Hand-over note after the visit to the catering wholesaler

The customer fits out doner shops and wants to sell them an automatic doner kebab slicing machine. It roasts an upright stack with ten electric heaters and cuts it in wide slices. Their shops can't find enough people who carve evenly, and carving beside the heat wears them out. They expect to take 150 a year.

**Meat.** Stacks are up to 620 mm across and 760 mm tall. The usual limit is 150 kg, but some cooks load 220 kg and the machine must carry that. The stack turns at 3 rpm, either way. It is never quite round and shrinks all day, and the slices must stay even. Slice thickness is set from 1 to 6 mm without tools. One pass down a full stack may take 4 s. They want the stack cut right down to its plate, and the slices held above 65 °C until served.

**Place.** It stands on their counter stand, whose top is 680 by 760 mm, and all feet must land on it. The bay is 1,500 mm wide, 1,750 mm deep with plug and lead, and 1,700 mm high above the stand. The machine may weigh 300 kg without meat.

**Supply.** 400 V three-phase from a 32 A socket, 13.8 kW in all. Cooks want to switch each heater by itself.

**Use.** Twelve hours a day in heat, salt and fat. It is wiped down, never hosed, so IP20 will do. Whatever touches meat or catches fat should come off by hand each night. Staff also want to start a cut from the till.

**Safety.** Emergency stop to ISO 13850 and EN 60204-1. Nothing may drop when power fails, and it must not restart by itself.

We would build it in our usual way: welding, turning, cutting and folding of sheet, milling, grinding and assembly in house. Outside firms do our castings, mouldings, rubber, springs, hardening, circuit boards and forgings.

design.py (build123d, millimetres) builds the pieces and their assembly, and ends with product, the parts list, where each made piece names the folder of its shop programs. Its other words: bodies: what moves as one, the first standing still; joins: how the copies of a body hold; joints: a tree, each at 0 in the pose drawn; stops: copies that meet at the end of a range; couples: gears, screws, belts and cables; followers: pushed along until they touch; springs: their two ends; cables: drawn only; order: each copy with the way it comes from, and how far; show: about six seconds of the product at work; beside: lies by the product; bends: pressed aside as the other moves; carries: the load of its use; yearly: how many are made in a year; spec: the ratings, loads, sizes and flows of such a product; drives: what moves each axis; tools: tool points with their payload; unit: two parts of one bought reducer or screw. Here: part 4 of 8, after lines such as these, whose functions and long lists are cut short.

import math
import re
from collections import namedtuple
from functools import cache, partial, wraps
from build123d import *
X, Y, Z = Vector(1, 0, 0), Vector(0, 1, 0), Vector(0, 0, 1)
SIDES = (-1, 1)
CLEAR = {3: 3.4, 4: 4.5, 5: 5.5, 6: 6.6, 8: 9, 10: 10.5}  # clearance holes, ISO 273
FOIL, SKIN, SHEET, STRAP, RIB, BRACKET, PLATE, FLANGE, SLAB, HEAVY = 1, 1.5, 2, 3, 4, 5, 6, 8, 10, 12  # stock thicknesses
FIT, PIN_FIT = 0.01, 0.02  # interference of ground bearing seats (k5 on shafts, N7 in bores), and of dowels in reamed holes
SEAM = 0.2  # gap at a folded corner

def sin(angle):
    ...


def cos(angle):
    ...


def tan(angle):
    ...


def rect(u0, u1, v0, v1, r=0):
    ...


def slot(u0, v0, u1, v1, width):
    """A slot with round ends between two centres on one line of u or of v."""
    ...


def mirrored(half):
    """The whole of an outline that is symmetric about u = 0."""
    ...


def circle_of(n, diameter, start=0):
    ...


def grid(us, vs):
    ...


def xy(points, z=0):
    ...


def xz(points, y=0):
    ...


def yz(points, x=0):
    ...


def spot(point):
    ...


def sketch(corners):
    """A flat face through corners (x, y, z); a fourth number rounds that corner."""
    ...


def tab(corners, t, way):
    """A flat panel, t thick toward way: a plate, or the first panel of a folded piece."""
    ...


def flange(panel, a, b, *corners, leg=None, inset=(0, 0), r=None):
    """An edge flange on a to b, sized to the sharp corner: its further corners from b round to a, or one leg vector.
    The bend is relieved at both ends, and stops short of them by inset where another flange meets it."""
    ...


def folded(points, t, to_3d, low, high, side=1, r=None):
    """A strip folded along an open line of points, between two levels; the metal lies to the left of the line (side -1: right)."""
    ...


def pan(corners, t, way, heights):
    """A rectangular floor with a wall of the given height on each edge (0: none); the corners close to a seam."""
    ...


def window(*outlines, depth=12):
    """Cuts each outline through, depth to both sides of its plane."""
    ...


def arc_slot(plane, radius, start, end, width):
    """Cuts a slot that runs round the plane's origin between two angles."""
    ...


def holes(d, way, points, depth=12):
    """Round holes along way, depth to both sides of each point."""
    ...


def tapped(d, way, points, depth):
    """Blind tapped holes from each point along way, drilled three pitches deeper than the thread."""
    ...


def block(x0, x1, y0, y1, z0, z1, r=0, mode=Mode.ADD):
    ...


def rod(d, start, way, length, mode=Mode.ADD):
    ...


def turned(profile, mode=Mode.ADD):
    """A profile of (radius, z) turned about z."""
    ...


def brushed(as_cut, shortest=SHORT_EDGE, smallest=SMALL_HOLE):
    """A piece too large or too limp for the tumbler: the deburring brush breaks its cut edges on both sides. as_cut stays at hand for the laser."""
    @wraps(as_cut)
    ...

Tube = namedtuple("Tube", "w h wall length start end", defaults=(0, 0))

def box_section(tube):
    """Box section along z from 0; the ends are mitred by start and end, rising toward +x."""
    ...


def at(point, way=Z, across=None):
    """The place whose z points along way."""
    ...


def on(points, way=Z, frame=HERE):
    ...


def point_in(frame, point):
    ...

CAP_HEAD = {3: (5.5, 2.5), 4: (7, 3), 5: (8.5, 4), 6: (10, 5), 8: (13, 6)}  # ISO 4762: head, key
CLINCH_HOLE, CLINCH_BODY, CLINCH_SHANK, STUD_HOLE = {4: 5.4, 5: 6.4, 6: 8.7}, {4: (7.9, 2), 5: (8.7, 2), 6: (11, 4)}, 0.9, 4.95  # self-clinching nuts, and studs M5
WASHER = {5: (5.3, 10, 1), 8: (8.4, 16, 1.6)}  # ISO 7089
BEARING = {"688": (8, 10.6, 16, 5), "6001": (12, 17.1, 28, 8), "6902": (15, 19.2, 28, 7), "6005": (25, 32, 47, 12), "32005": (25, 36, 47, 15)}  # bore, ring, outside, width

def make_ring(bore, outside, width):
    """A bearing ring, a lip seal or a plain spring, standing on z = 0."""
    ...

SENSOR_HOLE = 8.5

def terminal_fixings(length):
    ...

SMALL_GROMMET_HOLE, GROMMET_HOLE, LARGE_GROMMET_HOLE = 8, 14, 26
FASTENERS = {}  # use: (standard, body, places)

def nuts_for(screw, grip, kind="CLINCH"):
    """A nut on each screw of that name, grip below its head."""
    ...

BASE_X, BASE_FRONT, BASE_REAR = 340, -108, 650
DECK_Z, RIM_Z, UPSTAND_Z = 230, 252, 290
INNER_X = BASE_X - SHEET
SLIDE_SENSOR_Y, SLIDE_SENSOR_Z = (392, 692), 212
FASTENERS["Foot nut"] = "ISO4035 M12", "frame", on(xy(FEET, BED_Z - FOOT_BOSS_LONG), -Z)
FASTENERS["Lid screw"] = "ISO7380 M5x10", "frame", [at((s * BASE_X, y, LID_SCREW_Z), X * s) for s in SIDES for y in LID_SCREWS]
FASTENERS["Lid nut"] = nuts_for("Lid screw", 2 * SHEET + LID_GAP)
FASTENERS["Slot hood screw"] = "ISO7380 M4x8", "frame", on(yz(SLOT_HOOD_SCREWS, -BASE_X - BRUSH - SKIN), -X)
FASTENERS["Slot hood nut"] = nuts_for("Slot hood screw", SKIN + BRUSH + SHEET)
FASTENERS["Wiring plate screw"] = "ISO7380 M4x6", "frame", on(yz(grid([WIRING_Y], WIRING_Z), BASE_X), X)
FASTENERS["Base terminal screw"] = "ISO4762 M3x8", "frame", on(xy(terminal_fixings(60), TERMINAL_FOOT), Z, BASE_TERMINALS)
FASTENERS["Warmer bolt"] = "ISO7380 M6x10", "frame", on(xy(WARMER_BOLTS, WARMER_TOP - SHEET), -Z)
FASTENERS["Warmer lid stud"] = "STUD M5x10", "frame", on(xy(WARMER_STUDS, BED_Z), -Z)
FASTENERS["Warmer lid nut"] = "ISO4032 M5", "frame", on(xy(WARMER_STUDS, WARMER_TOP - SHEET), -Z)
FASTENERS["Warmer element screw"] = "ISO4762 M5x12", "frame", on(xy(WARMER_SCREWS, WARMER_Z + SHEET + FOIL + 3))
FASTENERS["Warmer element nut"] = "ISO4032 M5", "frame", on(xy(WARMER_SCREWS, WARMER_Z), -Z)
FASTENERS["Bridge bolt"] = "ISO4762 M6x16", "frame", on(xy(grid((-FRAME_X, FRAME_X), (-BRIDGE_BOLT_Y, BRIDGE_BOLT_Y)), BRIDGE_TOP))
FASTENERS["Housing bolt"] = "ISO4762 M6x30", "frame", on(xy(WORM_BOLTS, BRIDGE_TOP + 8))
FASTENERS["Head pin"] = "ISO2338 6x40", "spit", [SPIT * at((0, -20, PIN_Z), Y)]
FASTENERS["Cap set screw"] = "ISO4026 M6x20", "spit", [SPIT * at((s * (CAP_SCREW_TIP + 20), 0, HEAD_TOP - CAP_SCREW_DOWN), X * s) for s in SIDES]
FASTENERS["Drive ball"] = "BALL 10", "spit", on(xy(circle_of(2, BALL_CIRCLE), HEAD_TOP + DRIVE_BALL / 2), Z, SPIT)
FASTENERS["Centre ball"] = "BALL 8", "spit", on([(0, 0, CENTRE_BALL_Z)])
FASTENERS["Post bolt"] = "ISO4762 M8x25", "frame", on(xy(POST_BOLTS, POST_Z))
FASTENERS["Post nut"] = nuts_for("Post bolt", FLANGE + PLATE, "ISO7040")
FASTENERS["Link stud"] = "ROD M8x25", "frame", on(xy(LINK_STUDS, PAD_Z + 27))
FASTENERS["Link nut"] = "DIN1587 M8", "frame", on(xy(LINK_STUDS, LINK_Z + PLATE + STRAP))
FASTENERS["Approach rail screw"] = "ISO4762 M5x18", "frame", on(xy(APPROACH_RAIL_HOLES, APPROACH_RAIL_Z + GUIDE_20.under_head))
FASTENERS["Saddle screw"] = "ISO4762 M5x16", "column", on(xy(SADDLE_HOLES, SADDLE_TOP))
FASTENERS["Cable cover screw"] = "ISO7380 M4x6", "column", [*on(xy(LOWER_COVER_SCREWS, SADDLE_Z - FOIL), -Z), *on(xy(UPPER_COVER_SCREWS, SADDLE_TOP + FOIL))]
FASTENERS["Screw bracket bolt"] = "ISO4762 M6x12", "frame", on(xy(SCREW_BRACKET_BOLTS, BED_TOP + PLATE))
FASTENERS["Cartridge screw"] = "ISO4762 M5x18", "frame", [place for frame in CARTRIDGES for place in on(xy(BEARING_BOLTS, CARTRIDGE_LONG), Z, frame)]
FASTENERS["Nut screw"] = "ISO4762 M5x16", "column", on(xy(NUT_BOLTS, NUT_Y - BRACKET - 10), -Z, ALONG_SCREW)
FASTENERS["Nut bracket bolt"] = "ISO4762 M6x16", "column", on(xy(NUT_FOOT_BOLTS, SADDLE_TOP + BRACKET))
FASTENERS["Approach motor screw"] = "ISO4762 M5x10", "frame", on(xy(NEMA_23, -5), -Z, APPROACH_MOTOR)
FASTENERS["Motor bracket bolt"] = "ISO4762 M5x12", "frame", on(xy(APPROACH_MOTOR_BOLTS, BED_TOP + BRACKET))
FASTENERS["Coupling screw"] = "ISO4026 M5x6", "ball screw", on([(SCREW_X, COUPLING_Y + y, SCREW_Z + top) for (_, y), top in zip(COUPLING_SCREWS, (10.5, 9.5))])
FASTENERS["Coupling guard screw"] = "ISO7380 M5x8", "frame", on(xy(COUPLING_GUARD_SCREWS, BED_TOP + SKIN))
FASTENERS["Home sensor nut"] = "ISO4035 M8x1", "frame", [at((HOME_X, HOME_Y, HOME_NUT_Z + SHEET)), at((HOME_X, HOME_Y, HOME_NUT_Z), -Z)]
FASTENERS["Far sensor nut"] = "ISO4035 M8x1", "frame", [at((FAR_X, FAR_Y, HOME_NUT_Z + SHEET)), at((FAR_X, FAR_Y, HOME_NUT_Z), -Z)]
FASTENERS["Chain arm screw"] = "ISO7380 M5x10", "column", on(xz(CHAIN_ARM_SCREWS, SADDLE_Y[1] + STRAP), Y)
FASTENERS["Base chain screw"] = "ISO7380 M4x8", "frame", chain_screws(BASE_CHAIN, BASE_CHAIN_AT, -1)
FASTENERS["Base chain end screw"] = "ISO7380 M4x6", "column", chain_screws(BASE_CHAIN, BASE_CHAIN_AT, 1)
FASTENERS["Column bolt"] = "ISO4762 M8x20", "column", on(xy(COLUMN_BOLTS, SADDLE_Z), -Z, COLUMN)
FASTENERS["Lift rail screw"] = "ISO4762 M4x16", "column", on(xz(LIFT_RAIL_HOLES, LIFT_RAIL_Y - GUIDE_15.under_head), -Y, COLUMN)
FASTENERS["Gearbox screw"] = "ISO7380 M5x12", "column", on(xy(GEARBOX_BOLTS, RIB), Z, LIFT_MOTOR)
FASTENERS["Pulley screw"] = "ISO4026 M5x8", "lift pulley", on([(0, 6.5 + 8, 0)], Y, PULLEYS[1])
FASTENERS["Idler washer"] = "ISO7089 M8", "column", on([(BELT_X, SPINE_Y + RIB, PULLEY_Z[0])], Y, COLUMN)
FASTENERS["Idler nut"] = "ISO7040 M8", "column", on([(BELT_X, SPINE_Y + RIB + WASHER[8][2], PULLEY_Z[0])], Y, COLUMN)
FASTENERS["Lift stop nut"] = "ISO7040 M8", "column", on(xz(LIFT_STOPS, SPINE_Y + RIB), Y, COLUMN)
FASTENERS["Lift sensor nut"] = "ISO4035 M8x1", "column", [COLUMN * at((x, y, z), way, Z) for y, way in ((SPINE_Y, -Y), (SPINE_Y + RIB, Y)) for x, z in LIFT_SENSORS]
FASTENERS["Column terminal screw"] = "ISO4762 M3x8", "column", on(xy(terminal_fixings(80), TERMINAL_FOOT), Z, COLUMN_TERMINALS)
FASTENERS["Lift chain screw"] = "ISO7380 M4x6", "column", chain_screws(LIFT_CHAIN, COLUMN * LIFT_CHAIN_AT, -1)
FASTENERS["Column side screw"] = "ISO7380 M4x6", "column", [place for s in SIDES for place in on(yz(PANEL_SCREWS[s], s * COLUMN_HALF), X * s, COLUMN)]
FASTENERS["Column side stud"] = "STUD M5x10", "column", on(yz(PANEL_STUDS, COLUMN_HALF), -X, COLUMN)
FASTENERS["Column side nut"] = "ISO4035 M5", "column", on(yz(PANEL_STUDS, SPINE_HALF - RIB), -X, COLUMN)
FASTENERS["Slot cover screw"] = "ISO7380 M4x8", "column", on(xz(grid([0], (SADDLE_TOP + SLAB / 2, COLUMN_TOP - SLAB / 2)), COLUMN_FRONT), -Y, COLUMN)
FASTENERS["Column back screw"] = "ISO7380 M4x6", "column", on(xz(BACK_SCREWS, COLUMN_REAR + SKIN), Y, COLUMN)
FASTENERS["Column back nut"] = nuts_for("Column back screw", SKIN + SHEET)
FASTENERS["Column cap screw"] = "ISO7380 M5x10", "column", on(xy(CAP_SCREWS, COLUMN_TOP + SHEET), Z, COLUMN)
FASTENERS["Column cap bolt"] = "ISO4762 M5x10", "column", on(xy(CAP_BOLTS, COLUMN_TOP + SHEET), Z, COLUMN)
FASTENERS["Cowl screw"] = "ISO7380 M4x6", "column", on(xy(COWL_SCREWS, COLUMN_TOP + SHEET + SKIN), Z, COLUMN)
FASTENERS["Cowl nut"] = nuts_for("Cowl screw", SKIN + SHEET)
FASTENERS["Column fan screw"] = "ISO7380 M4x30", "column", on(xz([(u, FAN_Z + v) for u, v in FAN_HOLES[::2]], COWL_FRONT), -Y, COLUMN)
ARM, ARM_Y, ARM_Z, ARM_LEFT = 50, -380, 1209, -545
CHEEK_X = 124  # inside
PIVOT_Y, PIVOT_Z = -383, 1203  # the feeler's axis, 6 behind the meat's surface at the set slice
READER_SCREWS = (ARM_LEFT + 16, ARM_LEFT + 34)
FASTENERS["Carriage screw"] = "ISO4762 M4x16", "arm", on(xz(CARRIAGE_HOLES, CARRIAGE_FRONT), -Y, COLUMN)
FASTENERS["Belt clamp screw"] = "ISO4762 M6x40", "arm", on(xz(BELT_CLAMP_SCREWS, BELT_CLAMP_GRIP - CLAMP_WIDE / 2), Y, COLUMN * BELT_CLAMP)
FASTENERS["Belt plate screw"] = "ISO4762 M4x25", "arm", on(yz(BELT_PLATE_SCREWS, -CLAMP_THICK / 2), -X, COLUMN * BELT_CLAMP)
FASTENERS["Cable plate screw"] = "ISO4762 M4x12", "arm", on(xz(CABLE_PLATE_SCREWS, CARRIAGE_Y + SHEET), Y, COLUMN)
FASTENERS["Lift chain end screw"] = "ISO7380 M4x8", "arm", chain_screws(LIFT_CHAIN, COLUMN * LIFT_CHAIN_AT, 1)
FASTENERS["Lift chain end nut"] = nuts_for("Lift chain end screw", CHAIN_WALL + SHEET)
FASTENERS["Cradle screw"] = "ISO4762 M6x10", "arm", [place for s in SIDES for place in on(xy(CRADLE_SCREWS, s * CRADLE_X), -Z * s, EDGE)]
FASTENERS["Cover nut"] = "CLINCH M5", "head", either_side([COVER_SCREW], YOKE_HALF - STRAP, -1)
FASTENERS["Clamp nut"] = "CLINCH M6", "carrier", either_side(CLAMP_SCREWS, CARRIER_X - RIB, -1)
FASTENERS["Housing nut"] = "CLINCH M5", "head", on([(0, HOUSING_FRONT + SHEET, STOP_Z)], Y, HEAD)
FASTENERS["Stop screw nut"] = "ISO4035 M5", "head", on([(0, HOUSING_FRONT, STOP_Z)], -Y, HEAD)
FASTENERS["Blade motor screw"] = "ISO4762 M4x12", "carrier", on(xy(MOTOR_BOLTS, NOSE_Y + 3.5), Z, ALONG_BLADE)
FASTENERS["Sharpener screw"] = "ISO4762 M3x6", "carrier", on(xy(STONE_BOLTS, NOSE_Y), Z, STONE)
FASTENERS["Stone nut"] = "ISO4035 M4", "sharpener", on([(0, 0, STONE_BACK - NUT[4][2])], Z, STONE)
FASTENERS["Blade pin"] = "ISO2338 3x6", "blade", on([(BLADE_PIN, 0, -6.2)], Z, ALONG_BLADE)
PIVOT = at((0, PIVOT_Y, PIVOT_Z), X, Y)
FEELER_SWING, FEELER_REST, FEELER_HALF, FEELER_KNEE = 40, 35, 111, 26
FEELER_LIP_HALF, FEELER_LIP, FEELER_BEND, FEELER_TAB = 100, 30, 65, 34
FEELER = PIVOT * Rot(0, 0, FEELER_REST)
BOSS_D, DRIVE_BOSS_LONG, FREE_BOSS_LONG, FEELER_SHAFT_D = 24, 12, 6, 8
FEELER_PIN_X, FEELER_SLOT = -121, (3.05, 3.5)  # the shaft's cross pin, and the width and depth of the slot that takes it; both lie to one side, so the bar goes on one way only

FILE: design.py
FEELER_STOPS = [FEELER * Rot(0, 0, swing) * Pos(u, 2.5 - FEELER_TAB, -CHEEK_X) for swing, u in ((0, CAP_HEAD[4][0] / 2), (-FEELER_SWING, -STRAP - CAP_HEAD[4][0] / 2))]  # two screw heads
READER_X = ARM_LEFT + 50  # the bulkhead's near face
READER_EARS, READER_TURN = circle_of(2, 30), Rot(0, 0, 135)
READER_BOLTS = [point_in(PIVOT * READER_TURN, p) for p in xy(READER_EARS, READER_X)]
COLLAR_X, COLLAR_HUB, COLLAR_FLANGE = READER_X + 1, 20, 14
STOP_R, STOP_ANGLE, ANCHOR_R, ANCHOR_ANGLE = 12.5, 100, 13, -135  # the pins over the spring's two legs; the meat turns the stop pin into its leg and winds the spring up
READER_LEAD = (ARM_Y + 10, ARM_Z + 14)
SHAFT_ENDS = (COLLAR_X + COLLAR_HUB, FEELER_PIN_X + 4)
COIL_WIRE, COIL_R, COIL_PITCH, COIL_LEG = 1.4, 8.5, 1.6, 9
PLUNGER_D, PLUNGER_BORE, PLUNGER_END, PLUNGER_PULL, PLUNGER_SPRING = 20, 12, 157, 12, 24
PLUNGER_SEAT = PLUNGER_END - 2.5


def make_feeler_bar():  # a tab at its left end swings between the stops
    end, half, relief = -FEELER_HALF - DRIVE_BOSS_LONG, FEELER_LIP_HALF, 8 - FEELER_KNEE
    with BuildPart() as part:
        face = tab(yz([(0, -FEELER_HALF), (0, FEELER_HALF), (-14, FEELER_HALF, 2), (relief, half), (-FEELER_KNEE, half), (-FEELER_KNEE, -half), (relief, -half), (relief, -half - 4),
                       (-FEELER_TAB, -half - 4, 2), (-FEELER_TAB, end, 1), (-14, end, 1), (-14, -FEELER_HALF, 2)]), STRAP, -X)
        lip = Vector(-FEELER_LIP * sin(FEELER_BEND), -FEELER_KNEE - FEELER_LIP * cos(FEELER_BEND))
        flange(face, (0, -FEELER_KNEE, -half), (0, -FEELER_KNEE, half), *[(lip.X, lip.Y, s * half, 6) for s in (1, -1)])
    return part.part


def feeler_boss(long):
    bore = FEELER_SHAFT_D / 2 + 0.05
    turned([(bore, 0), (10, 0), (10, long - 0.5), (9.5, long), (bore + 0.5, long), (bore, long - 0.5)])


def make_feeler_drive_boss():
    wide, deep = FEELER_SLOT
    with BuildPart() as part:
        feeler_boss(DRIVE_BOSS_LONG)
        window(xy(rect(0, 11, -wide / 2, wide / 2), DRIVE_BOSS_LONG), depth=deep)
    return part.part


def make_feeler_free_boss():
    with BuildPart() as part:
        feeler_boss(FREE_BOSS_LONG)
    return part.part


def make_feeler_shaft():
    with BuildPart() as part:
        rod(FEELER_SHAFT_D, (0, 0, 0), Z, SHAFT_ENDS[1] - SHAFT_ENDS[0])
        holes(3 - PIN_FIT, X, [(0, 0, FEELER_PIN_X - SHAFT_ENDS[0])])
    return part.part


def make_bearing_boss():  # welding pulls it out of round, so the bearing has play and is set in retaining compound
    seat, width = BEARING["688"][2] + 0.08, BEARING["688"][3]
    with BuildPart() as part:
        turned([(seat / 2 + 0.3, 0), (BOSS_D / 2, 0), (BOSS_D / 2, 11.5), (BOSS_D / 2 - 0.5, 12), (6.5, 12), (6.5, width), (seat / 2, width), (seat / 2, 0.3)])
    return part.part


def make_reader_bracket():  # closes the arm's end
    wall, half = ARM / 2 - SHEET, ARM / 2 - SHEET - 0.8
    rear = ARM_Y + wall
    with BuildPart() as part:
        folded([(ARM_LEFT, ARM_Y - half), (ARM_LEFT, rear), (READER_X, rear), (READER_X, ARM_Y - half)], SHEET, xy, ARM_Z - wall + 2, ARM_Z + wall - 2, side=-1)
        holes(CLINCH_HOLE[4], Y, xz(grid(READER_SCREWS, [ARM_Z]), rear), 4)
        holes(10.2, X, [(READER_X, PIVOT_Y, PIVOT_Z)], 4)
        holes(CLEAR[3], X, READER_BOLTS, 4)
        holes(3 - PIN_FIT, X, [point_in(PIVOT, (ANCHOR_R * cos(ANCHOR_ANGLE), ANCHOR_R * sin(ANCHOR_ANGLE), READER_X))], 4)
        holes(SMALL_GROMMET_HOLE, X, yz([READER_LEAD], READER_X), 4)
        arc_slot(Plane(PIVOT * Pos(0, 0, READER_X)), STOP_R, STOP_ANGLE - FEELER_SWING - 2, STOP_ANGLE + 2, 3.4)  # keeps the spring wound while the bar is out
    return part.part


def make_angle_sensor():  # z = 0 is its face
    with BuildPart() as part:
        turned([(0, -18), (9, -18), (9, 0), (5, 0), (5, 2), (3.03, 2), (3.03, -12), (0, -12)])
        extrude(sketch(xy(slot(-15, 0, 15, 0, 8))) - sketch(xy(rect(-6, 6, -5, 5))), 5, dir=-Z)
        holes(3, Z, xy(READER_EARS), 6)
    return part.part


def make_reader_collar():
    end = COLLAR_HUB + COLLAR_FLANGE
    with BuildPart() as part:
        turned([(3, 0), (6.5, 0), (7, 0.5), (7, COLLAR_HUB - 6), (15.5, COLLAR_HUB - 6), (15.5, end - 0.5), (15, end), (4.4, end), (4, end - 0.4), (4, COLLAR_HUB), (3, COLLAR_HUB)])
        holes(4, Y, [(0, -15, COLLAR_HUB + 8), (0, -15, COLLAR_HUB - 3)], 13.5)
        holes(3 - PIN_FIT, Z, [(STOP_R * cos(STOP_ANGLE), STOP_R * sin(STOP_ANGLE), end)], 21)
    return part.part


def leg_angle(radius, angle, way):
    """Where a leg leaves the coil to lie against a 3 mm pin at that radius and angle."""
    return angle + way * math.degrees(math.acos((COIL_R + COIL_WIRE / 2 + 1.5) / radius))


COIL_START = leg_angle(STOP_R, STOP_ANGLE, 1)
COIL_SWEEP = (leg_angle(ANCHOR_R, ANCHOR_ANGLE, -1) - COIL_START) % 360 + 4 * 360


def coil_path():
    helix = Edge.make_helix(COIL_PITCH, COIL_PITCH * COIL_SWEEP / 360, COIL_R)
    return Wire([Edge.make_line(helix @ 0 - (helix % 0) * COIL_LEG, helix @ 0), helix, Edge.make_line(helix @ 1, helix @ 1 + (helix % 1) * COIL_LEG)])


def make_feeler_spring():
    path = coil_path()
    with BuildPart() as part:
        with BuildSketch(Plane(path @ 0, z_dir=path % 0)):
            Circle(COIL_WIRE / 2)
        sweep(path=path)
    return part.part


def make_plunger_body():
    r, long = PLUNGER_D / 2, PLUNGER_END - CHEEK_X - STRAP
    seat = long - (PLUNGER_END - PLUNGER_SEAT)
    with BuildPart() as part:
        turned([(PLUNGER_BORE / 2 + 0.3, 0), (r, 0), (r, long - 1), (r - 1, long), (3.1, long), (3.1, seat), (PLUNGER_BORE / 2, seat), (PLUNGER_BORE / 2, 0.3)])
    return part.part


def make_plunger_pin():  # z from the machine's middle
    tip, face, collar, back, end = CHEEK_X - PLUNGER_PULL, FEELER_HALF + FREE_BOSS_LONG + 0.5, PLUNGER_BORE / 2 - 0.04, PLUNGER_SEAT - PLUNGER_SPRING, PLUNGER_END + 14
    with BuildPart() as part:
        turned([(0, tip), (3, tip), (4, tip + 1), (4, face), (collar, face), (collar, back), (4, back), (4, PLUNGER_SEAT - PLUNGER_PULL), (3, PLUNGER_SEAT - PLUNGER_PULL), (3, end - 0.7), (2.3, end), (0, end)])
    return part.part


def make_plunger_spring():  # holds the bar on its pin with 19 N
    return make_ring(8.8, 11, PLUNGER_SPRING)


def make_ball_knob():  # DIN 319, 25 mm, M6
    with BuildPart() as part:
        with Locations((0, 0, 11)):
            Sphere(12.5)
        block(-13, 13, -13, 13, -2, 0, mode=Mode.SUBTRACT)
        rod(6, (0, 0, 0), Z, 11, Mode.SUBTRACT)
    return part.part


COIL = PIVOT * Pos(0, 0, COLLAR_X + 4) * Rot(0, 0, COIL_START)
FASTENERS["Reader bracket screw"] = "ISO7380 M4x6", "arm", on(xz(grid(READER_SCREWS, [ARM_Z]), ARM_Y + ARM / 2), Y)
FASTENERS["Reader nut"] = nuts_for("Reader bracket screw", 2 * SHEET)
FASTENERS["Feeler stop screw"] = "ISO4762 M4x6", "arm", FEELER_STOPS
FASTENERS["Feeler stop nut"] = nuts_for("Feeler stop screw", STRAP)
FASTENERS["Angle sensor screw"] = "ISO7380 M3x6", "arm", on(READER_BOLTS, X)
FASTENERS["Spring anchor"] = "ISO2338 3x16", "arm", on([(ANCHOR_R * cos(ANCHOR_ANGLE), ANCHOR_R * sin(ANCHOR_ANGLE), READER_X - SHEET)], Z, PIVOT)
FASTENERS["Feeler stop pin"] = "ISO2338 3x28", "feeler", on([(STOP_R * cos(STOP_ANGLE), STOP_R * sin(STOP_ANGLE), READER_X - 3)], Z, PIVOT)
FASTENERS["Collar screw"] = "ISO4026 M4x10", "feeler", on([(0, -14, COLLAR_X + COLLAR_HUB + 8), (0, -12.5, COLLAR_X + COLLAR_HUB - 3)], -Y, PIVOT)
FASTENERS["Feeler cross pin"] = "ISO2338 3x12", "feeler", on([(8.5, 0, FEELER_PIN_X)], -X, FEELER)
FASTENERS["Plunger nut"] = "ISO4032 M6", "plunger", on([(0, 0, PLUNGER_END)], Z, PIVOT)


# ---------------------------------------------------------------- heater slide

HEATER_TRAVEL = 300
BEAM_X, BEAM_Z, BEAM_Y = BASE_X + 20, 240, (96, 838)
GUIDE_BEAM = Tube(40, 40, SHEET, BEAM_Y[1] - BEAM_Y[0])
BAR_D, BAR_Z, BAR_NOSE = 20, 312, 4
BAR_LONG = GUIDE_BEAM.length + PLATE + BAR_NOSE
BUSH_PLATE_Y, SLIDE_BUSH_D, SLIDE_BUSH_LONG, SLIDE_BUSH_FLANGE = (514, 800), 24, 16, (28, 2)
BUSH_TAB = (296, 328)  # each bush plate keys into a notch of the comb plate
CARRIAGE_X, CARRIAGE_LOW, CARRIAGE_TOP = (BEAM_X - 24, BEAM_X + 22), 284, 347  # between the two side plates
LEG_Y, LEG_LOW = (676, 716), 204  # the leg that the chain pulls
TILT_Y, TILT_Z, TILT, CROSS_BAR_D = 725, 318, 10, 25
ROLLER_PLATE_X, ROLLER_Y, ROLLER_Z, ROLLER_D, ROLLER_WIDE = -256, 590, 272, 34, 11
TRACK_X, TRACK_Y, TRACK_HIGH = -357, (240, 648), 41
AXLE_D, AXLE_LONG = 20, ROLLER_PLATE_X + PLATE - TRACK_X - 21
CROSS_BAR_LONG = CARRIAGE_X[0] - ROLLER_PLATE_X
LUG_X, LUG_BOLTS = (ROLLER_PLATE_X + PLATE + 0.5, CARRIAGE_X[0] - PLATE - 0.5), grid([25], (-12, 12))
JACK_X, JACK_Y, JACK_PLATE_Z, JACK_LIFT = 312, 600, 335, 22
QUADRANT_X, QUADRANT_R = ROLLER_PLATE_X + PLATE, TILT_Y - JACK_Y  # its bolt locks the tilt, and keeps the heater from going over backward
QUADRANT_BOLT = (JACK_Y, TILT_Z)
CHAIN_X, CHAIN_Z, CHAIN_PITCH, CHAIN_TEETH, CHAIN_LINKS = 394, 212, 9.525, 12, 60  # ISO 606 06B
CHAIN_INSIDE, CHAIN_OUTSIDE, CHAIN_PINS, CHAIN_ROLLER = 5.72, 10.4, 13, 6.35
SPROCKET_R = CHAIN_PITCH / 2 / sin(180 / CHAIN_TEETH)
SPROCKET_Y = (175, 175 + CHAIN_LINKS * CHAIN_PITCH)
SPROCKETS = [at((CHAIN_X, y, CHAIN_Z), X, Y) for y in SPROCKET_Y]
CHAIN_PIN, CHAIN_BUSH, CHAIN_ENDS = 3.28, 3.33, [(k * CHAIN_PITCH, SPROCKET_R) for k in (54, 55)]  # the bushes of the chain's two end links, from the idler
CHAIN_PIN_PLACES = [(SPROCKET_Y[0] + u, CHAIN_Z + v) for u, v in CHAIN_ENDS]
SLIDE_BRACKET_X, SLIDE_MOTOR_BOLTS = 368, circle_of(3, 44)
CHAIN_SCREWS = grid((LEG_Y[0] + 11, LEG_Y[1] - 11), [244])
CHAIN_CLAMP_SIZE, CHAIN_CLAMP_TOP = (18, 28, 32), 250
CHAIN_CLAMP = at((CARRIAGE_X[1] + RIB + CHAIN_CLAMP_SIZE[0] / 2, (sum(LEG_Y) + CHAIN_CLAMP_SIZE[2]) / 2, CHAIN_CLAMP_TOP - CHAIN_CLAMP_SIZE[1] / 2), -Y, X)
CHAIN_SLOT = (12.6, CHAIN_Z + SPROCKET_R + 4.15 - CHAIN_CLAMP_TOP + CHAIN_CLAMP_SIZE[1])  # width and depth
SLIDE_MOTOR = at((SLIDE_BRACKET_X, SPROCKET_Y[1], CHAIN_Z), X, Y)
SLIDE_STOP_Y = (BUSH_PLATE_Y[0] - HEATER_TRAVEL, 172)


def make_guide_beam():
    with BuildPart() as part:
        box_section(GUIDE_BEAM)
    return part.part


def bar_end_plate(hole):
    with BuildPart() as part:
        tab(xz(mirrored([(20, BEAM_Z), (20, BAR_Z + 20, 20)])), PLATE, Y)
        holes(hole, Y, [(0, 0, BAR_Z)])
    return part.part


def make_front_end_plate():
    return bar_end_plate(BAR_D + 0.1)


def make_rear_end_plate():
    return bar_end_plate(CLEAR[8])


def make_guide_bar():
    with BuildPart() as part:
        rod(BAR_D, (0, 0, 0), Z, BAR_LONG)
        tapped(8, Z, [(0, 0, 0)], 18)
    return part.part


def make_slide_stop():
    with BuildPart() as part:
        tab(xz([(0, 248), (14, 248, 3), (14, 276, 3), (0, 276)]), PLATE, -Y)
        holes(CLEAR[5], Y, [(7, 0, 255)])
    return part.part


def make_roller_track():
    with BuildPart() as part:
        folded([(TRACK_X + 19, RIM_Z), (TRACK_X, RIM_Z), (TRACK_X, RIM_Z + TRACK_HIGH), (TRACK_X + 19, RIM_Z + TRACK_HIGH)], STRAP, xz, *TRACK_Y, side=-1)
    return part.part


def make_bush_plate():
    (left, right), (low, high) = CARRIAGE_X, BUSH_TAB
    with BuildPart() as part:
        tab(xz([(left, CARRIAGE_LOW), (right, CARRIAGE_LOW), (right, low), (right + RIB, low), (right + RIB, high), (right, high), (right, CARRIAGE_TOP), (left, CARRIAGE_TOP)]), SLAB, Y)
        holes(SLIDE_BUSH_D, Y, [(BEAM_X, 0, BAR_Z)])
    return part.part


def make_slide_bush():  # z = 0 is under its flange
    (flange_d, thick), bore, r = SLIDE_BUSH_FLANGE, BAR_D / 2 + 0.03, SLIDE_BUSH_D / 2 + 0.02
    with BuildPart() as part:
        turned([(bore, thick - SLIDE_BUSH_LONG), (r - 0.4, thick - SLIDE_BUSH_LONG), (r, thick + 0.4 - SLIDE_BUSH_LONG), (r, 0), (flange_d / 2, 0), (flange_d / 2, thick), (bore, thick)])
    return part.part

def make_comb_plate():
    front, rear, under = BUSH_PLATE_Y[0], BUSH_PLATE_Y[1] + SLAB, 333
    with BuildPart() as part:
        tab(yz([(front, 266), (570, 266, 3), (570, under, 3), (LEG_Y[0], under, 3), (LEG_Y[0], LEG_LOW, 3), (LEG_Y[1], LEG_LOW, 3), (LEG_Y[1], under, 3), (790, under, 3), (790, CARRIAGE_LOW, 3),
                (rear, CARRIAGE_LOW), (rear, CARRIAGE_TOP), (front, CARRIAGE_TOP)], CARRIAGE_X[1]), RIB, X)
        window(*[yz(rect(y - SEAM, y + SLAB + SEAM, BUSH_TAB[0] - SEAM, BUSH_TAB[1] + SEAM), CARRIAGE_X[1]) for y in BUSH_PLATE_Y])
        holes(4, X, yz(CHAIN_SCREWS, CARRIAGE_X[1]))
        window(yz(slot(*CHAIN_PIN_PLACES[0], *CHAIN_PIN_PLACES[1], 11), CARRIAGE_X[1]))  # for the connecting link
    return part.part


def make_inner_plate():
    with BuildPart() as part:
        tab(yz(rect(BUSH_PLATE_Y[0], BUSH_PLATE_Y[1] + SLAB, UPSTAND_Z + 6, CARRIAGE_TOP), CARRIAGE_X[0]), PLATE, -X)
        holes(CROSS_BAR_D + 0.2, X, [(CARRIAGE_X[0], TILT_Y, TILT_Z)])
    return part.part


def make_roller_plate():
    with BuildPart() as part:
        tab(yz([(ROLLER_Y - 18, ROLLER_Z - 16, 6), (ROLLER_Y + 18, ROLLER_Z - 16, 6), (ROLLER_Y + 28, UPSTAND_Z + 5, 6), (TILT_Y + 22, UPSTAND_Z + 5, 6), (TILT_Y + 22, TILT_Z + 22, 6),
                (ROLLER_Y - 18, TILT_Z + 22, 6)], ROLLER_PLATE_X), PLATE, X)
        holes(CROSS_BAR_D + 0.2, X, [(ROLLER_PLATE_X, TILT_Y, TILT_Z)])
        holes(AXLE_D + 0.2, X, [(ROLLER_PLATE_X, ROLLER_Y, ROLLER_Z)])
        holes(6, X, yz([QUADRANT_BOLT], ROLLER_PLATE_X))
    return part.part


def make_tilt_quadrant():
    with BuildPart() as part:
        tab(yz([(JACK_Y - 22, HEATER_Z), (JACK_Y - 11, TILT_Z - 31, 6), (JACK_Y + 14, TILT_Z - 31, 6), (JACK_Y + 22, HEATER_Z)], QUADRANT_X), STRAP, X)
        arc_slot(Plane((QUADRANT_X, TILT_Y, TILT_Z), x_dir=Y, z_dir=X), QUADRANT_R, 179, 180 + TILT - 0.1, 6.5)
    return part.part


def make_cross_bar():
    with BuildPart() as part:
        rod(CROSS_BAR_D, (0, 0, 0), Z, CROSS_BAR_LONG)
    return part.part


def make_roller_axle():
    with BuildPart() as part:
        rod(AXLE_D, (0, 0, 0), Z, AXLE_LONG)
        tapped(8, Z, [(0, 0, 0)], 18)
    return part.part


def make_jack_plate():
    with BuildPart() as part:
        tab(xy([(CARRIAGE_X[0] - PLATE, JACK_Y - 30), (CARRIAGE_X[0] - PLATE, JACK_Y + 30), (JACK_X - 18, JACK_Y + 18, 6), (JACK_X - 18, JACK_Y - 18, 6)], JACK_PLATE_Z), HEAVY, Z)
        holes(12, Z, [(JACK_X, JACK_Y, JACK_PLATE_Z)], 15)
    return part.part


def make_jack_screw():  # z = 0 is the shoulder
    with BuildPart() as part:
        turned([(0, -JACK_LONG), (1.5, -JACK_LONG), (6, 3 - JACK_LONG), (6, -3.15), (4.7, -3.15), (4.7, 0), (14.5, 0), (15, 0.5), (15, 13), (14, 14), (0, 14)])
        holes(6.2, X, [(0, 0, 7)], 16)  # for a tommy bar
    return part.part


def make_tilt_lug():  # the origin lies on the tilt axis
    top = HEATER_Z - TILT_Z
    with BuildPart() as part:
        eye = tab(yz(mirrored([(21, -21, 21), (21, top)])), BRACKET, X)
        flange(eye, (0, -21, top), (0, 21, top), (38, 21, top, 3), (38, -21, top, 3))
        holes(CROSS_BAR_D + 0.3, X, [(0, 0, 0)], 6)
        holes(5, Z, xy(LUG_BOLTS, top), 6)
    return part.part


def make_idler_bracket():
    with BuildPart() as part:
        tab(yz([(150, BEAM_Z), (150, CHAIN_Z - 18, 8), (215, CHAIN_Z - 18, 8), (250, BEAM_Z)], SLIDE_BRACKET_X), RIB, X)
        window(yz(slot(SPROCKET_Y[0] - 6, CHAIN_Z, SPROCKET_Y[0] + 8, CHAIN_Z, 8.4), SLIDE_BRACKET_X))  # tensions the chain
    return part.part


GUARD_Y, GUARD_Z, GUARD_SCREWS = 784, (176, 236), grid([CHAIN_X], (190, 222))


def make_slide_motor_bracket():
    with BuildPart() as part:
        web = tab(yz([(BASE_REAR + 4, BEAM_Z), (BASE_REAR + 4, 196, 6), (710, GUARD_Z[0], 6), (GUARD_Y, GUARD_Z[0]), (GUARD_Y, BEAM_Z)], SLIDE_BRACKET_X), RIB, X)
        flange(web, *yz(grid([GUARD_Y], (GUARD_Z[0], BEAM_Z)), SLIDE_BRACKET_X), leg=X * 35)
        holes(18.2, X, [SLIDE_MOTOR.position])
        holes(CLEAR[5], X, [point_in(SLIDE_MOTOR, p) for p in xy(SLIDE_MOTOR_BOLTS)])
        holes(SENSOR_HOLE, X, [(SLIDE_BRACKET_X, SLIDE_SENSOR_Y[1], SLIDE_SENSOR_Z)])
        holes(4, Y, xz(GUARD_SCREWS, GUARD_Y), 5)
    return part.part


def make_chain_guard():
    x, rear, (low, high) = CHAIN_X + 16, GUARD_Y + SHEET, GUARD_Z
    with BuildPart() as part:
        side = tab(yz([(rear, low), (rear, high), (rear - 14, high), (rear - 14, 255, 4), (722, 255, 4), (705, 238, 4), (705, 165, 4), (750, 165, 4), (750, low)], x), SHEET, -X)
        flange(side, (x, rear, low), (x, rear, high), leg=-X * 25)
        holes(CLEAR[4], Y, xz(GUARD_SCREWS, rear), 3)
    return part.part


def make_slide_gearmotor():  # z = 0 is its face, and its motor points to the rear
    with BuildPart() as part:
        block(-30, 32, -38, 27, -40, 0, 12)
        rod(18, (0, 0, 0), Z, 3)
        rod(40, (30, -16, -21), X, 68)
        holes(5, Z, xy(SLIDE_MOTOR_BOLTS), 9)
        holes(10.06, Z, [(0, 0, 0)], 30)
    return part.part


def sprocket(bore):
    """About z, centred on the chain; the hub points to -z."""
    half = CHAIN_INSIDE / 2 - 0.2
    turned([(bore / 2, -14), (12.5, -14), (12.5, -half), (SPROCKET_R + 2, -half), (SPROCKET_R + 2, half), (bore / 2, half)])
    holes(CHAIN_ROLLER + 0.04, Z, xy(circle_of(CHAIN_TEETH, 2 * SPROCKET_R)), half)
    holes(CHAIN_ROLLER + 1.2, Z, xy(circle_of(CHAIN_TEETH, 2 * SPROCKET_R + 3)), half)


def make_drive_sprocket():
    with BuildPart() as part:
        sprocket(10)
        holes(5, Y, [(0, 12, -9.5)], 9)
    return part.part


def make_idler_sprocket():
    with BuildPart() as part:
        sprocket(14.06)
    return part.part


def chain_line(at_pin, between):
    """Points at every half pitch round both sprockets, so far outside the pitch line at the pins and between them."""
    span, step, points = CHAIN_LINKS * CHAIN_PITCH, 180 / CHAIN_TEETH, []
    for s in (1, -1):
        end = span * (s > 0)
        points += [(end - s * (span - k * CHAIN_PITCH / 2), s * (SPROCKET_R + (between if k % 2 else at_pin))) for k in range(2 * CHAIN_LINKS)]
        points += [(end + s * r * sin(k * step), s * r * cos(k * step)) for k in range(CHAIN_TEETH) for r in [SPROCKET_R + (between if k % 2 else at_pin)]]
    return points


def make_chain():  # its ends meet on the connecting link in the clamp; drawn as a loop that stands still
    inside, outside, pins = CHAIN_INSIDE / 2, CHAIN_OUTSIDE / 2, CHAIN_PINS / 2
    with BuildPart() as part:
        for s in SIDES:
            extrude(sketch(xy(chain_line(4.1, 2.8), s * inside)) - sketch(xy(chain_line(-4.1, -2.8), s * inside)), outside - inside, dir=Z * s)
        centres = chain_line(0, 0)[::2]
        add([Solid.make_cylinder(CHAIN_ROLLER / 2, 2 * inside, Plane((u, v, -inside))) for u, v in centres])
        add([Solid.make_cylinder(1.6, pins - outside, Plane((u, v, outside))) for u, v in centres])
        holes(CHAIN_BUSH, Z, xy(CHAIN_ENDS))
    return part.part


def make_connecting_link():  # of a duplex chain (ISO 606 06B-2), with its cover plate and spring clip: its pins span the clamp
    (u0, v), (u1, _) = CHAIN_ENDS
    cover = CHAIN_CLAMP.position.X + CHAIN_CLAMP_SIZE[0] / 2 - CHAIN_X + 0.1
    between = 18.8
    with BuildPart() as part:
        for u in (u0, u1):
            rod(CHAIN_PIN, (u, v, cover - between - 1.8), Z, 23.8)
        for z, wide, thick in ((cover - between - 1, 8.2, 1), (cover, 8.2, 1), (cover + 1, 6.5, 0.8)):
            tab(xy(slot(u0, v, u1, v, wide), z), thick, Z)
    return part.part


def make_chain_clamp():  # z along the chain; the connecting link's pins go through both its cheeks
    wide, high, long = CHAIN_CLAMP_SIZE
    with BuildPart() as part:
        block(-wide / 2, wide / 2, -high / 2, high / 2, 0, long)
        block(-CHAIN_SLOT[0] / 2, CHAIN_SLOT[0] / 2, -high / 2, CHAIN_SLOT[1] - high / 2, 0, long, mode=Mode.SUBTRACT)
        holes(CLEAR[4], X, [point_in(CHAIN_CLAMP.inverse(), p) for p in yz(CHAIN_SCREWS, CHAIN_X)])
        holes(3.4, X, [point_in(CHAIN_CLAMP.inverse(), p) for p in yz(CHAIN_PIN_PLACES, CHAIN_X)])
    return part.part


ROLLER = at((TRACK_X + 21, ROLLER_Y, ROLLER_Z), -X, Y)
IDLER_SEAT = at((SLIDE_BRACKET_X + RIB, SPROCKET_Y[0], CHAIN_Z), X, Y)
LUGS = [Pos(x, TILT_Y, TILT_Z) * Rot(0, 0, turn) for x, turn in zip(LUG_X, (0, 180))]
SLIDE_SENSOR_X = CARRIAGE_X[1] - 1
FASTENERS["Guide bar bolt"] = "ISO4762 M8x20", "frame", on([(BEAM_X, BEAM_Y[1] + PLATE, BAR_Z)], Y)
FASTENERS["Quadrant bolt"] = "ISO4017 M6x10", "heater carriage", on(yz([QUADRANT_BOLT], QUADRANT_X + STRAP), X)
FASTENERS["Slide motor screw"] = "ISO7380 M5x12", "frame", on(xy(SLIDE_MOTOR_BOLTS, RIB), Z, SLIDE_MOTOR)
FASTENERS["Chain guard screw"] = "ISO7380 M4x6", "frame", on(xz(GUARD_SCREWS, GUARD_Y + SHEET), Y)
FASTENERS["Sprocket screw"] = "ISO4026 M5x8", "drive sprocket", on([(0, 4.5 + 8, -9.5)], Y, SPROCKETS[1])
FASTENERS["Chain idler washer"] = "ISO7089 M8", "frame", on([(0, 0, -RIB)], -Z, IDLER_SEAT)
FASTENERS["Chain idler nut"] = "ISO7040 M8", "frame", on([(0, 0, -RIB - WASHER[8][2])], -Z, IDLER_SEAT)
FASTENERS["Chain clamp screw"] = "ISO7380 M4x22", "heater carriage", on(yz(CHAIN_SCREWS, CHAIN_X + 10), X)
FASTENERS["Slide sensor nut"] = "ISO4035 M8x1", "frame", [at((x, y, SLIDE_SENSOR_Z), way, Z) for way, faces in ((X, (BASE_X, SLIDE_BRACKET_X + RIB)), (-X, (INNER_X, SLIDE_BRACKET_X))) for x, y in zip(faces, SLIDE_SENSOR_Y)]

# ---------------------------------------------------------------- heater

HEATER_X, HEATER_FRONT, HEATER_BACK, HEATER_Z, HEATER_TOP = 297, 470, 750, 354, 1251
HEATER_LOW, HEATER_HIGH = HEATER_Z + STRAP, HEATER_TOP - SHEET
VEE, VEE_X, VEE_Y, JAMB_X, BANK_S = 30, 10, 640, 262, 141
BANKS = [at((s * (VEE_X + BANK_S * cos(VEE)), VEE_Y - BANK_S * sin(VEE), 0), Vector(-s * sin(VEE), -cos(VEE), 0), Vector(cos(VEE), -s * sin(VEE), 0)) for s in SIDES]  # y is up, z toward the meat
ELEMENT_ROWS = [1130 - 160 * k for k in range(5)]
BED_WIDE, BED_TALL, BED_DEEP, BED_SCREWS = 242, 159.6, 40, [(-109, 0), (109, 0)]
INSULATION, PAN_GAP = 20, 3  # a board lies behind the beds; the pans are welded at mid height only, and are free to grow at both ends
PAN_DEEP = BED_DEEP + INSULATION + SKIN
RUN_HALF, RUN_PITCH, RUN_WIDE = 97.5, 24.6, 13
BED_BOSS, BED_BOSS_LONG = 28, INSULATION + 16  # each bed's terminal block
EARTH_TAIL, EARTH_TAIL_D, EARTH_TAIL_END = (0, 10), 4, -BED_BOSS_LONG - 8  # a pin on each element's sheath comes out beside its terminals
PANE_HALF, PANE_TOP, PANE_DEEP, PANE_WINDOW, GLASS = 138, 1238, 8, (-121, 121, 406, 1207), 4
PULL_D, PULL_HALF, PULL_Z, PULL_OUT, PULL_BEND, PULL_FOOT_D = 5, 26, (378, 432), 22, 7.5, 13
CLIP_SCREWS = [(-115, -12), (115, -12)]  # along the bank and out of its face
HINGE_X, HINGE_Y, EAR_R = 230, 469, 8
HINGES = [(s * HINGE_X, HINGE_Y) for s in SIDES]
WING_ANGLE, WING_OUT, WING_WIDE, WING_END, WING_LOW, WAVE_GAP = 25, 11, 72, (299, 342), 460, 0.6
WING_FOOT, WING_FOOT_TOP, WING_LIP = 38, 428, 16  # at its foot a wing is narrower, and ends in a lip that lies along the heater's front
POD_LINE = [(HEATER_X, 550), (356, 550), (446, 657), (446, 700)]
POD_X = POD_LINE[-1][0]
POD_WAY = (spot(xy(POD_LINE)[2]) - spot(xy(POD_LINE)[1])).normalized()
POD = at(xy(POD_LINE)[1], POD_WAY.cross(Z), POD_WAY)  # x along the knobs' face, y up
KNOB_PLACES = [((98, 42)[k % 2], 1100 - 61.5 * k) for k in range(10)]
POD_CAP_SCREWS = [(340, 726), (380, 726), (430, 704)]
HANDLE_Y, HANDLE_Z, HANDLE_SCREWS = 505, 462, (-52, 52)
WIRE_WAY_Y, POD_WAY_IN, POD_GROMMET_HOLE = 705, (715, 407), 40
HEATER_BACK_SCREWS = grid((12 - HEATER_X, HEATER_X - 12), (400, 800, 1205))
POD_SCREWS = grid([688], (400, 800, 1205))
HEATER_GLAND, HEATER_TERMINALS = at((-190, HEATER_BACK + SKIN, 392), Y, X), Pos(140, POD_WAY_IN[0], HEATER_LOW)
HEATER_BLOCK_LONG = 160
EARTH_BAR, EARTH_BAR_HIGH, EARTH_BAR_WAYS, EARTH_BAR_SCREWS = Pos(-80, 738, HEATER_LOW), 9, grid(range(-50, 51, 10), [0]), grid((-60, 60), [0])
HEATER_EARTH, BACK_EARTH = Pos(20, 725, HEATER_LOW), at((60, HEATER_BACK, 420), -Y, X)
JACK_LONG = HEATER_Z - JACK_PLATE_Z + JACK_LIFT


def vee_y(x, out=0):
    return VEE_Y - (x - VEE_X) * tan(VEE) - out / cos(VEE)


def on_banks(points, z):
    return [point_in(bank, (u, z, out)) for bank in BANKS for u, out in points]


def wing_point(s, along, z, out=WING_OUT):
    return Vector(s * (HINGE_X + along * cos(WING_ANGLE) - out * sin(WING_ANGLE)), HINGE_Y - along * sin(WING_ANGLE) - out * cos(WING_ANGLE), z)


def heater_plan():
    """The outline of floor and lid, with the two ears that carry the wings and stop them from swinging outward."""
    stop = [tuple(wing_point(1, u, 0, WING_OUT - SHEET))[:2] for u in (16, 26)]
    ear = [(JAMB_X - 4, vee_y(JAMB_X - 4, PANE_DEEP)), (JAMB_X - 10, HINGE_Y + EAR_R), (HINGE_X - EAR_R, HINGE_Y + EAR_R, EAR_R), (HINGE_X - EAR_R, HINGE_Y - EAR_R, EAR_R), (HINGE_X + 4, HINGE_Y - EAR_R),
           *stop, (JAMB_X, HEATER_FRONT), (HEATER_X, HEATER_FRONT)]
    return [(-HEATER_X, HEATER_BACK), *[(-p[0], *p[1:]) for p in reversed(ear)], (0, vee_y(0, PANE_DEEP)), *ear, *POD_LINE[:3], (POD_X, HEATER_BACK, 2)]


@brushed
def make_heater_floor():
    with BuildPart() as part:
        tab(xy(heater_plan(), HEATER_Z), STRAP, Z)
        holes(CLEAR[5], Z, [point_in(lug, (u, v, HEATER_Z - TILT_Z)) for lug in LUGS for u, v in LUG_BOLTS])
        holes(5, Z, xy(HINGES, HEATER_Z))
        holes(STUD_HOLE, Z, [HEATER_EARTH.position])
        holes(4, Z, [point_in(EARTH_BAR, p) for p in xy(EARTH_BAR_SCREWS)])
        holes(3, Z, [point_in(HEATER_TERMINALS, p) for p in xy(terminal_fixings(HEATER_BLOCK_LONG))])
    return part.part


@brushed
def make_heater_lid():
    with BuildPart() as part:
        tab(xy(heater_plan(), HEATER_HIGH), SHEET, Z)
        window(xy([(325, 610, 8), (360, 610, 8), (410, 670, 8), (410, 712, 8), (325, 712, 8)], HEATER_TOP))
        holes(5.2, Z, xy(HINGES, HEATER_TOP))
        holes(CLINCH_HOLE[4], Z, on_banks(CLIP_SCREWS, HEATER_TOP))
        holes(CLINCH_HOLE[5], Z, xy(POD_CAP_SCREWS, HEATER_TOP))
    return part.part


def heater_side(s):
    line = [(0, VEE_Y), (VEE_X, VEE_Y), (JAMB_X, vee_y(JAMB_X)), (JAMB_X, HEATER_FRONT), (HEATER_X, HEATER_FRONT), (HEATER_X, HEATER_BACK), (HEATER_X - 22, HEATER_BACK)]
    folded([(s * x, y) for x, y in line], SHEET, xy, HEATER_LOW, HEATER_HIGH, side=s)
    opening = rect(-BED_WIDE / 2 - 2, BED_WIDE / 2 + 2, ELEMENT_ROWS[-1] - BED_TALL / 2 - 5, ELEMENT_ROWS[0] + BED_TALL / 2 + 2, 2)
    window([(*point_in(BANKS[s > 0], (u, v, 0)), r) for u, v, r in opening], depth=3)
    holes(CLINCH_HOLE[4], Y, xz([p for p in HEATER_BACK_SCREWS if p[0] * s > 0], HEATER_BACK), 3)


def make_heater_left_side():
    with BuildPart() as part:
        heater_side(-1)
    return part.part


def make_heater_right_side():
    with BuildPart() as part:
        heater_side(1)
        holes(CLINCH_HOLE[5], X, [(HEATER_X, HANDLE_Y, HANDLE_Z + z) for z in HANDLE_SCREWS], 3)
        holes(GROMMET_HOLE, X, [(HEATER_X, WIRE_WAY_Y, z) for _, z in KNOB_PLACES], 3)
        holes(POD_GROMMET_HOLE, X, yz([POD_WAY_IN], HEATER_X), 3)
    return part.part


def make_element_pan():
    half = BED_WIDE / 2 + 8
    with BuildPart() as part:
        folded([(-half, -SHEET), (-half, -PAN_DEEP), (half, -PAN_DEEP), (half, -SHEET)], SKIN, xz, HEATER_LOW + PAN_GAP, HEATER_HIGH - PAN_GAP)
        holes(CLINCH_HOLE[4], Z, [(u, z, -PAN_DEEP) for z in ELEMENT_ROWS for u, _ in BED_SCREWS], 3)
        holes(BED_BOSS + 2, Z, xy(grid([0], ELEMENT_ROWS), -PAN_DEEP), 3)
    return part.part


def make_insulation():
    with BuildPart() as part:
        block(-BED_WIDE / 2, BED_WIDE / 2, ELEMENT_ROWS[-1] - BED_TALL / 2, ELEMENT_ROWS[0] + BED_TALL / 2, -BED_DEEP - INSULATION, -BED_DEEP)
        holes(CLEAR[5], Z, [(u, z, -BED_DEEP) for z in ELEMENT_ROWS for u, _ in BED_SCREWS], INSULATION)
        holes(BED_BOSS + 2, Z, xy(grid([0], ELEMENT_ROWS), -BED_DEEP), INSULATION)
    return part.part


def make_element_bed():  # z = 0 is its back
    with BuildPart() as part:
        block(-BED_WIDE / 2, BED_WIDE / 2, -BED_TALL / 2, BED_TALL / 2, 0, BED_DEEP - SHEET)
        block(5 - BED_WIDE / 2, BED_WIDE / 2 - 5, -BED_TALL, BED_TALL, 18, BED_DEEP, mode=Mode.SUBTRACT)
        rod(BED_BOSS, (0, 0, 0), -Z, BED_BOSS_LONG)
        holes(EARTH_TAIL_D, Z, xy([EARTH_TAIL]), BED_BOSS_LONG)
        holes(CLEAR[4], Z, xy(BED_SCREWS), 20)
    return part.part

def make_element():
    def edge(out):
        points = [(-RUN_HALF, 2.5 * RUN_PITCH + out)]
        for k in range(5):
            s, y = (1, -1)[k % 2], (2.5 - k) * RUN_PITCH
            x, r = s * (RUN_HALF - RUN_WIDE / 2) + out, RUN_PITCH / 2 + s * out
            points += [(x, y + s * out, r), (x, y - RUN_PITCH - s * out, r)]
        return [*points, (-RUN_HALF, -2.5 * RUN_PITCH - out)]

    with BuildPart() as part:
        tab(xy([*edge(RUN_WIDE / 2), *reversed(edge(-RUN_WIDE / 2))], 18), 6, Z)
        rod(EARTH_TAIL_D, (*EARTH_TAIL, EARTH_TAIL_END), Z, 18 - EARTH_TAIL_END)
    return part.part


def make_earth_bar():  # a way for each element, and one for the trunk's earth core
    with BuildPart() as part:
        block(-66, 66, -5, 5, 0, SHEET)
        block(-55, 55, -5, 5, 0, EARTH_BAR_HIGH)
        holes(4.2, Z, xy(EARTH_BAR_WAYS, EARTH_BAR_HIGH), 3)
        holes(CLEAR[4], Z, xy(EARTH_BAR_SCREWS))
    return part.part


def make_pane_frame():
    with BuildPart() as part:
        pan(xy(rect(-PANE_HALF, PANE_HALF, HEATER_LOW, PANE_TOP), PANE_DEEP - 0.2), FOIL, -Z, [PANE_DEEP - 0.4] * 4)
        window(xy(rect(*PANE_WINDOW, 12), PANE_DEEP))
    return part.part


def make_pane_glass():  # stands loose in its frame, which grows 4 mm with the heat while the glass does not
    with BuildPart() as part:
        tab(xy(rect(2 - PANE_HALF, PANE_HALF - 2, HEATER_LOW + FOIL, PANE_TOP - FOIL - 2, 3), 1.6), GLASS, Z)
    return part.part


def make_glass_keeper():  # spot-welded across the back of the frame
    with BuildPart() as part:
        tab(xy(rect(FOIL - PANE_HALF, PANE_HALF - FOIL, 0, 14), 0.3), FOIL, Z)
    return part.part
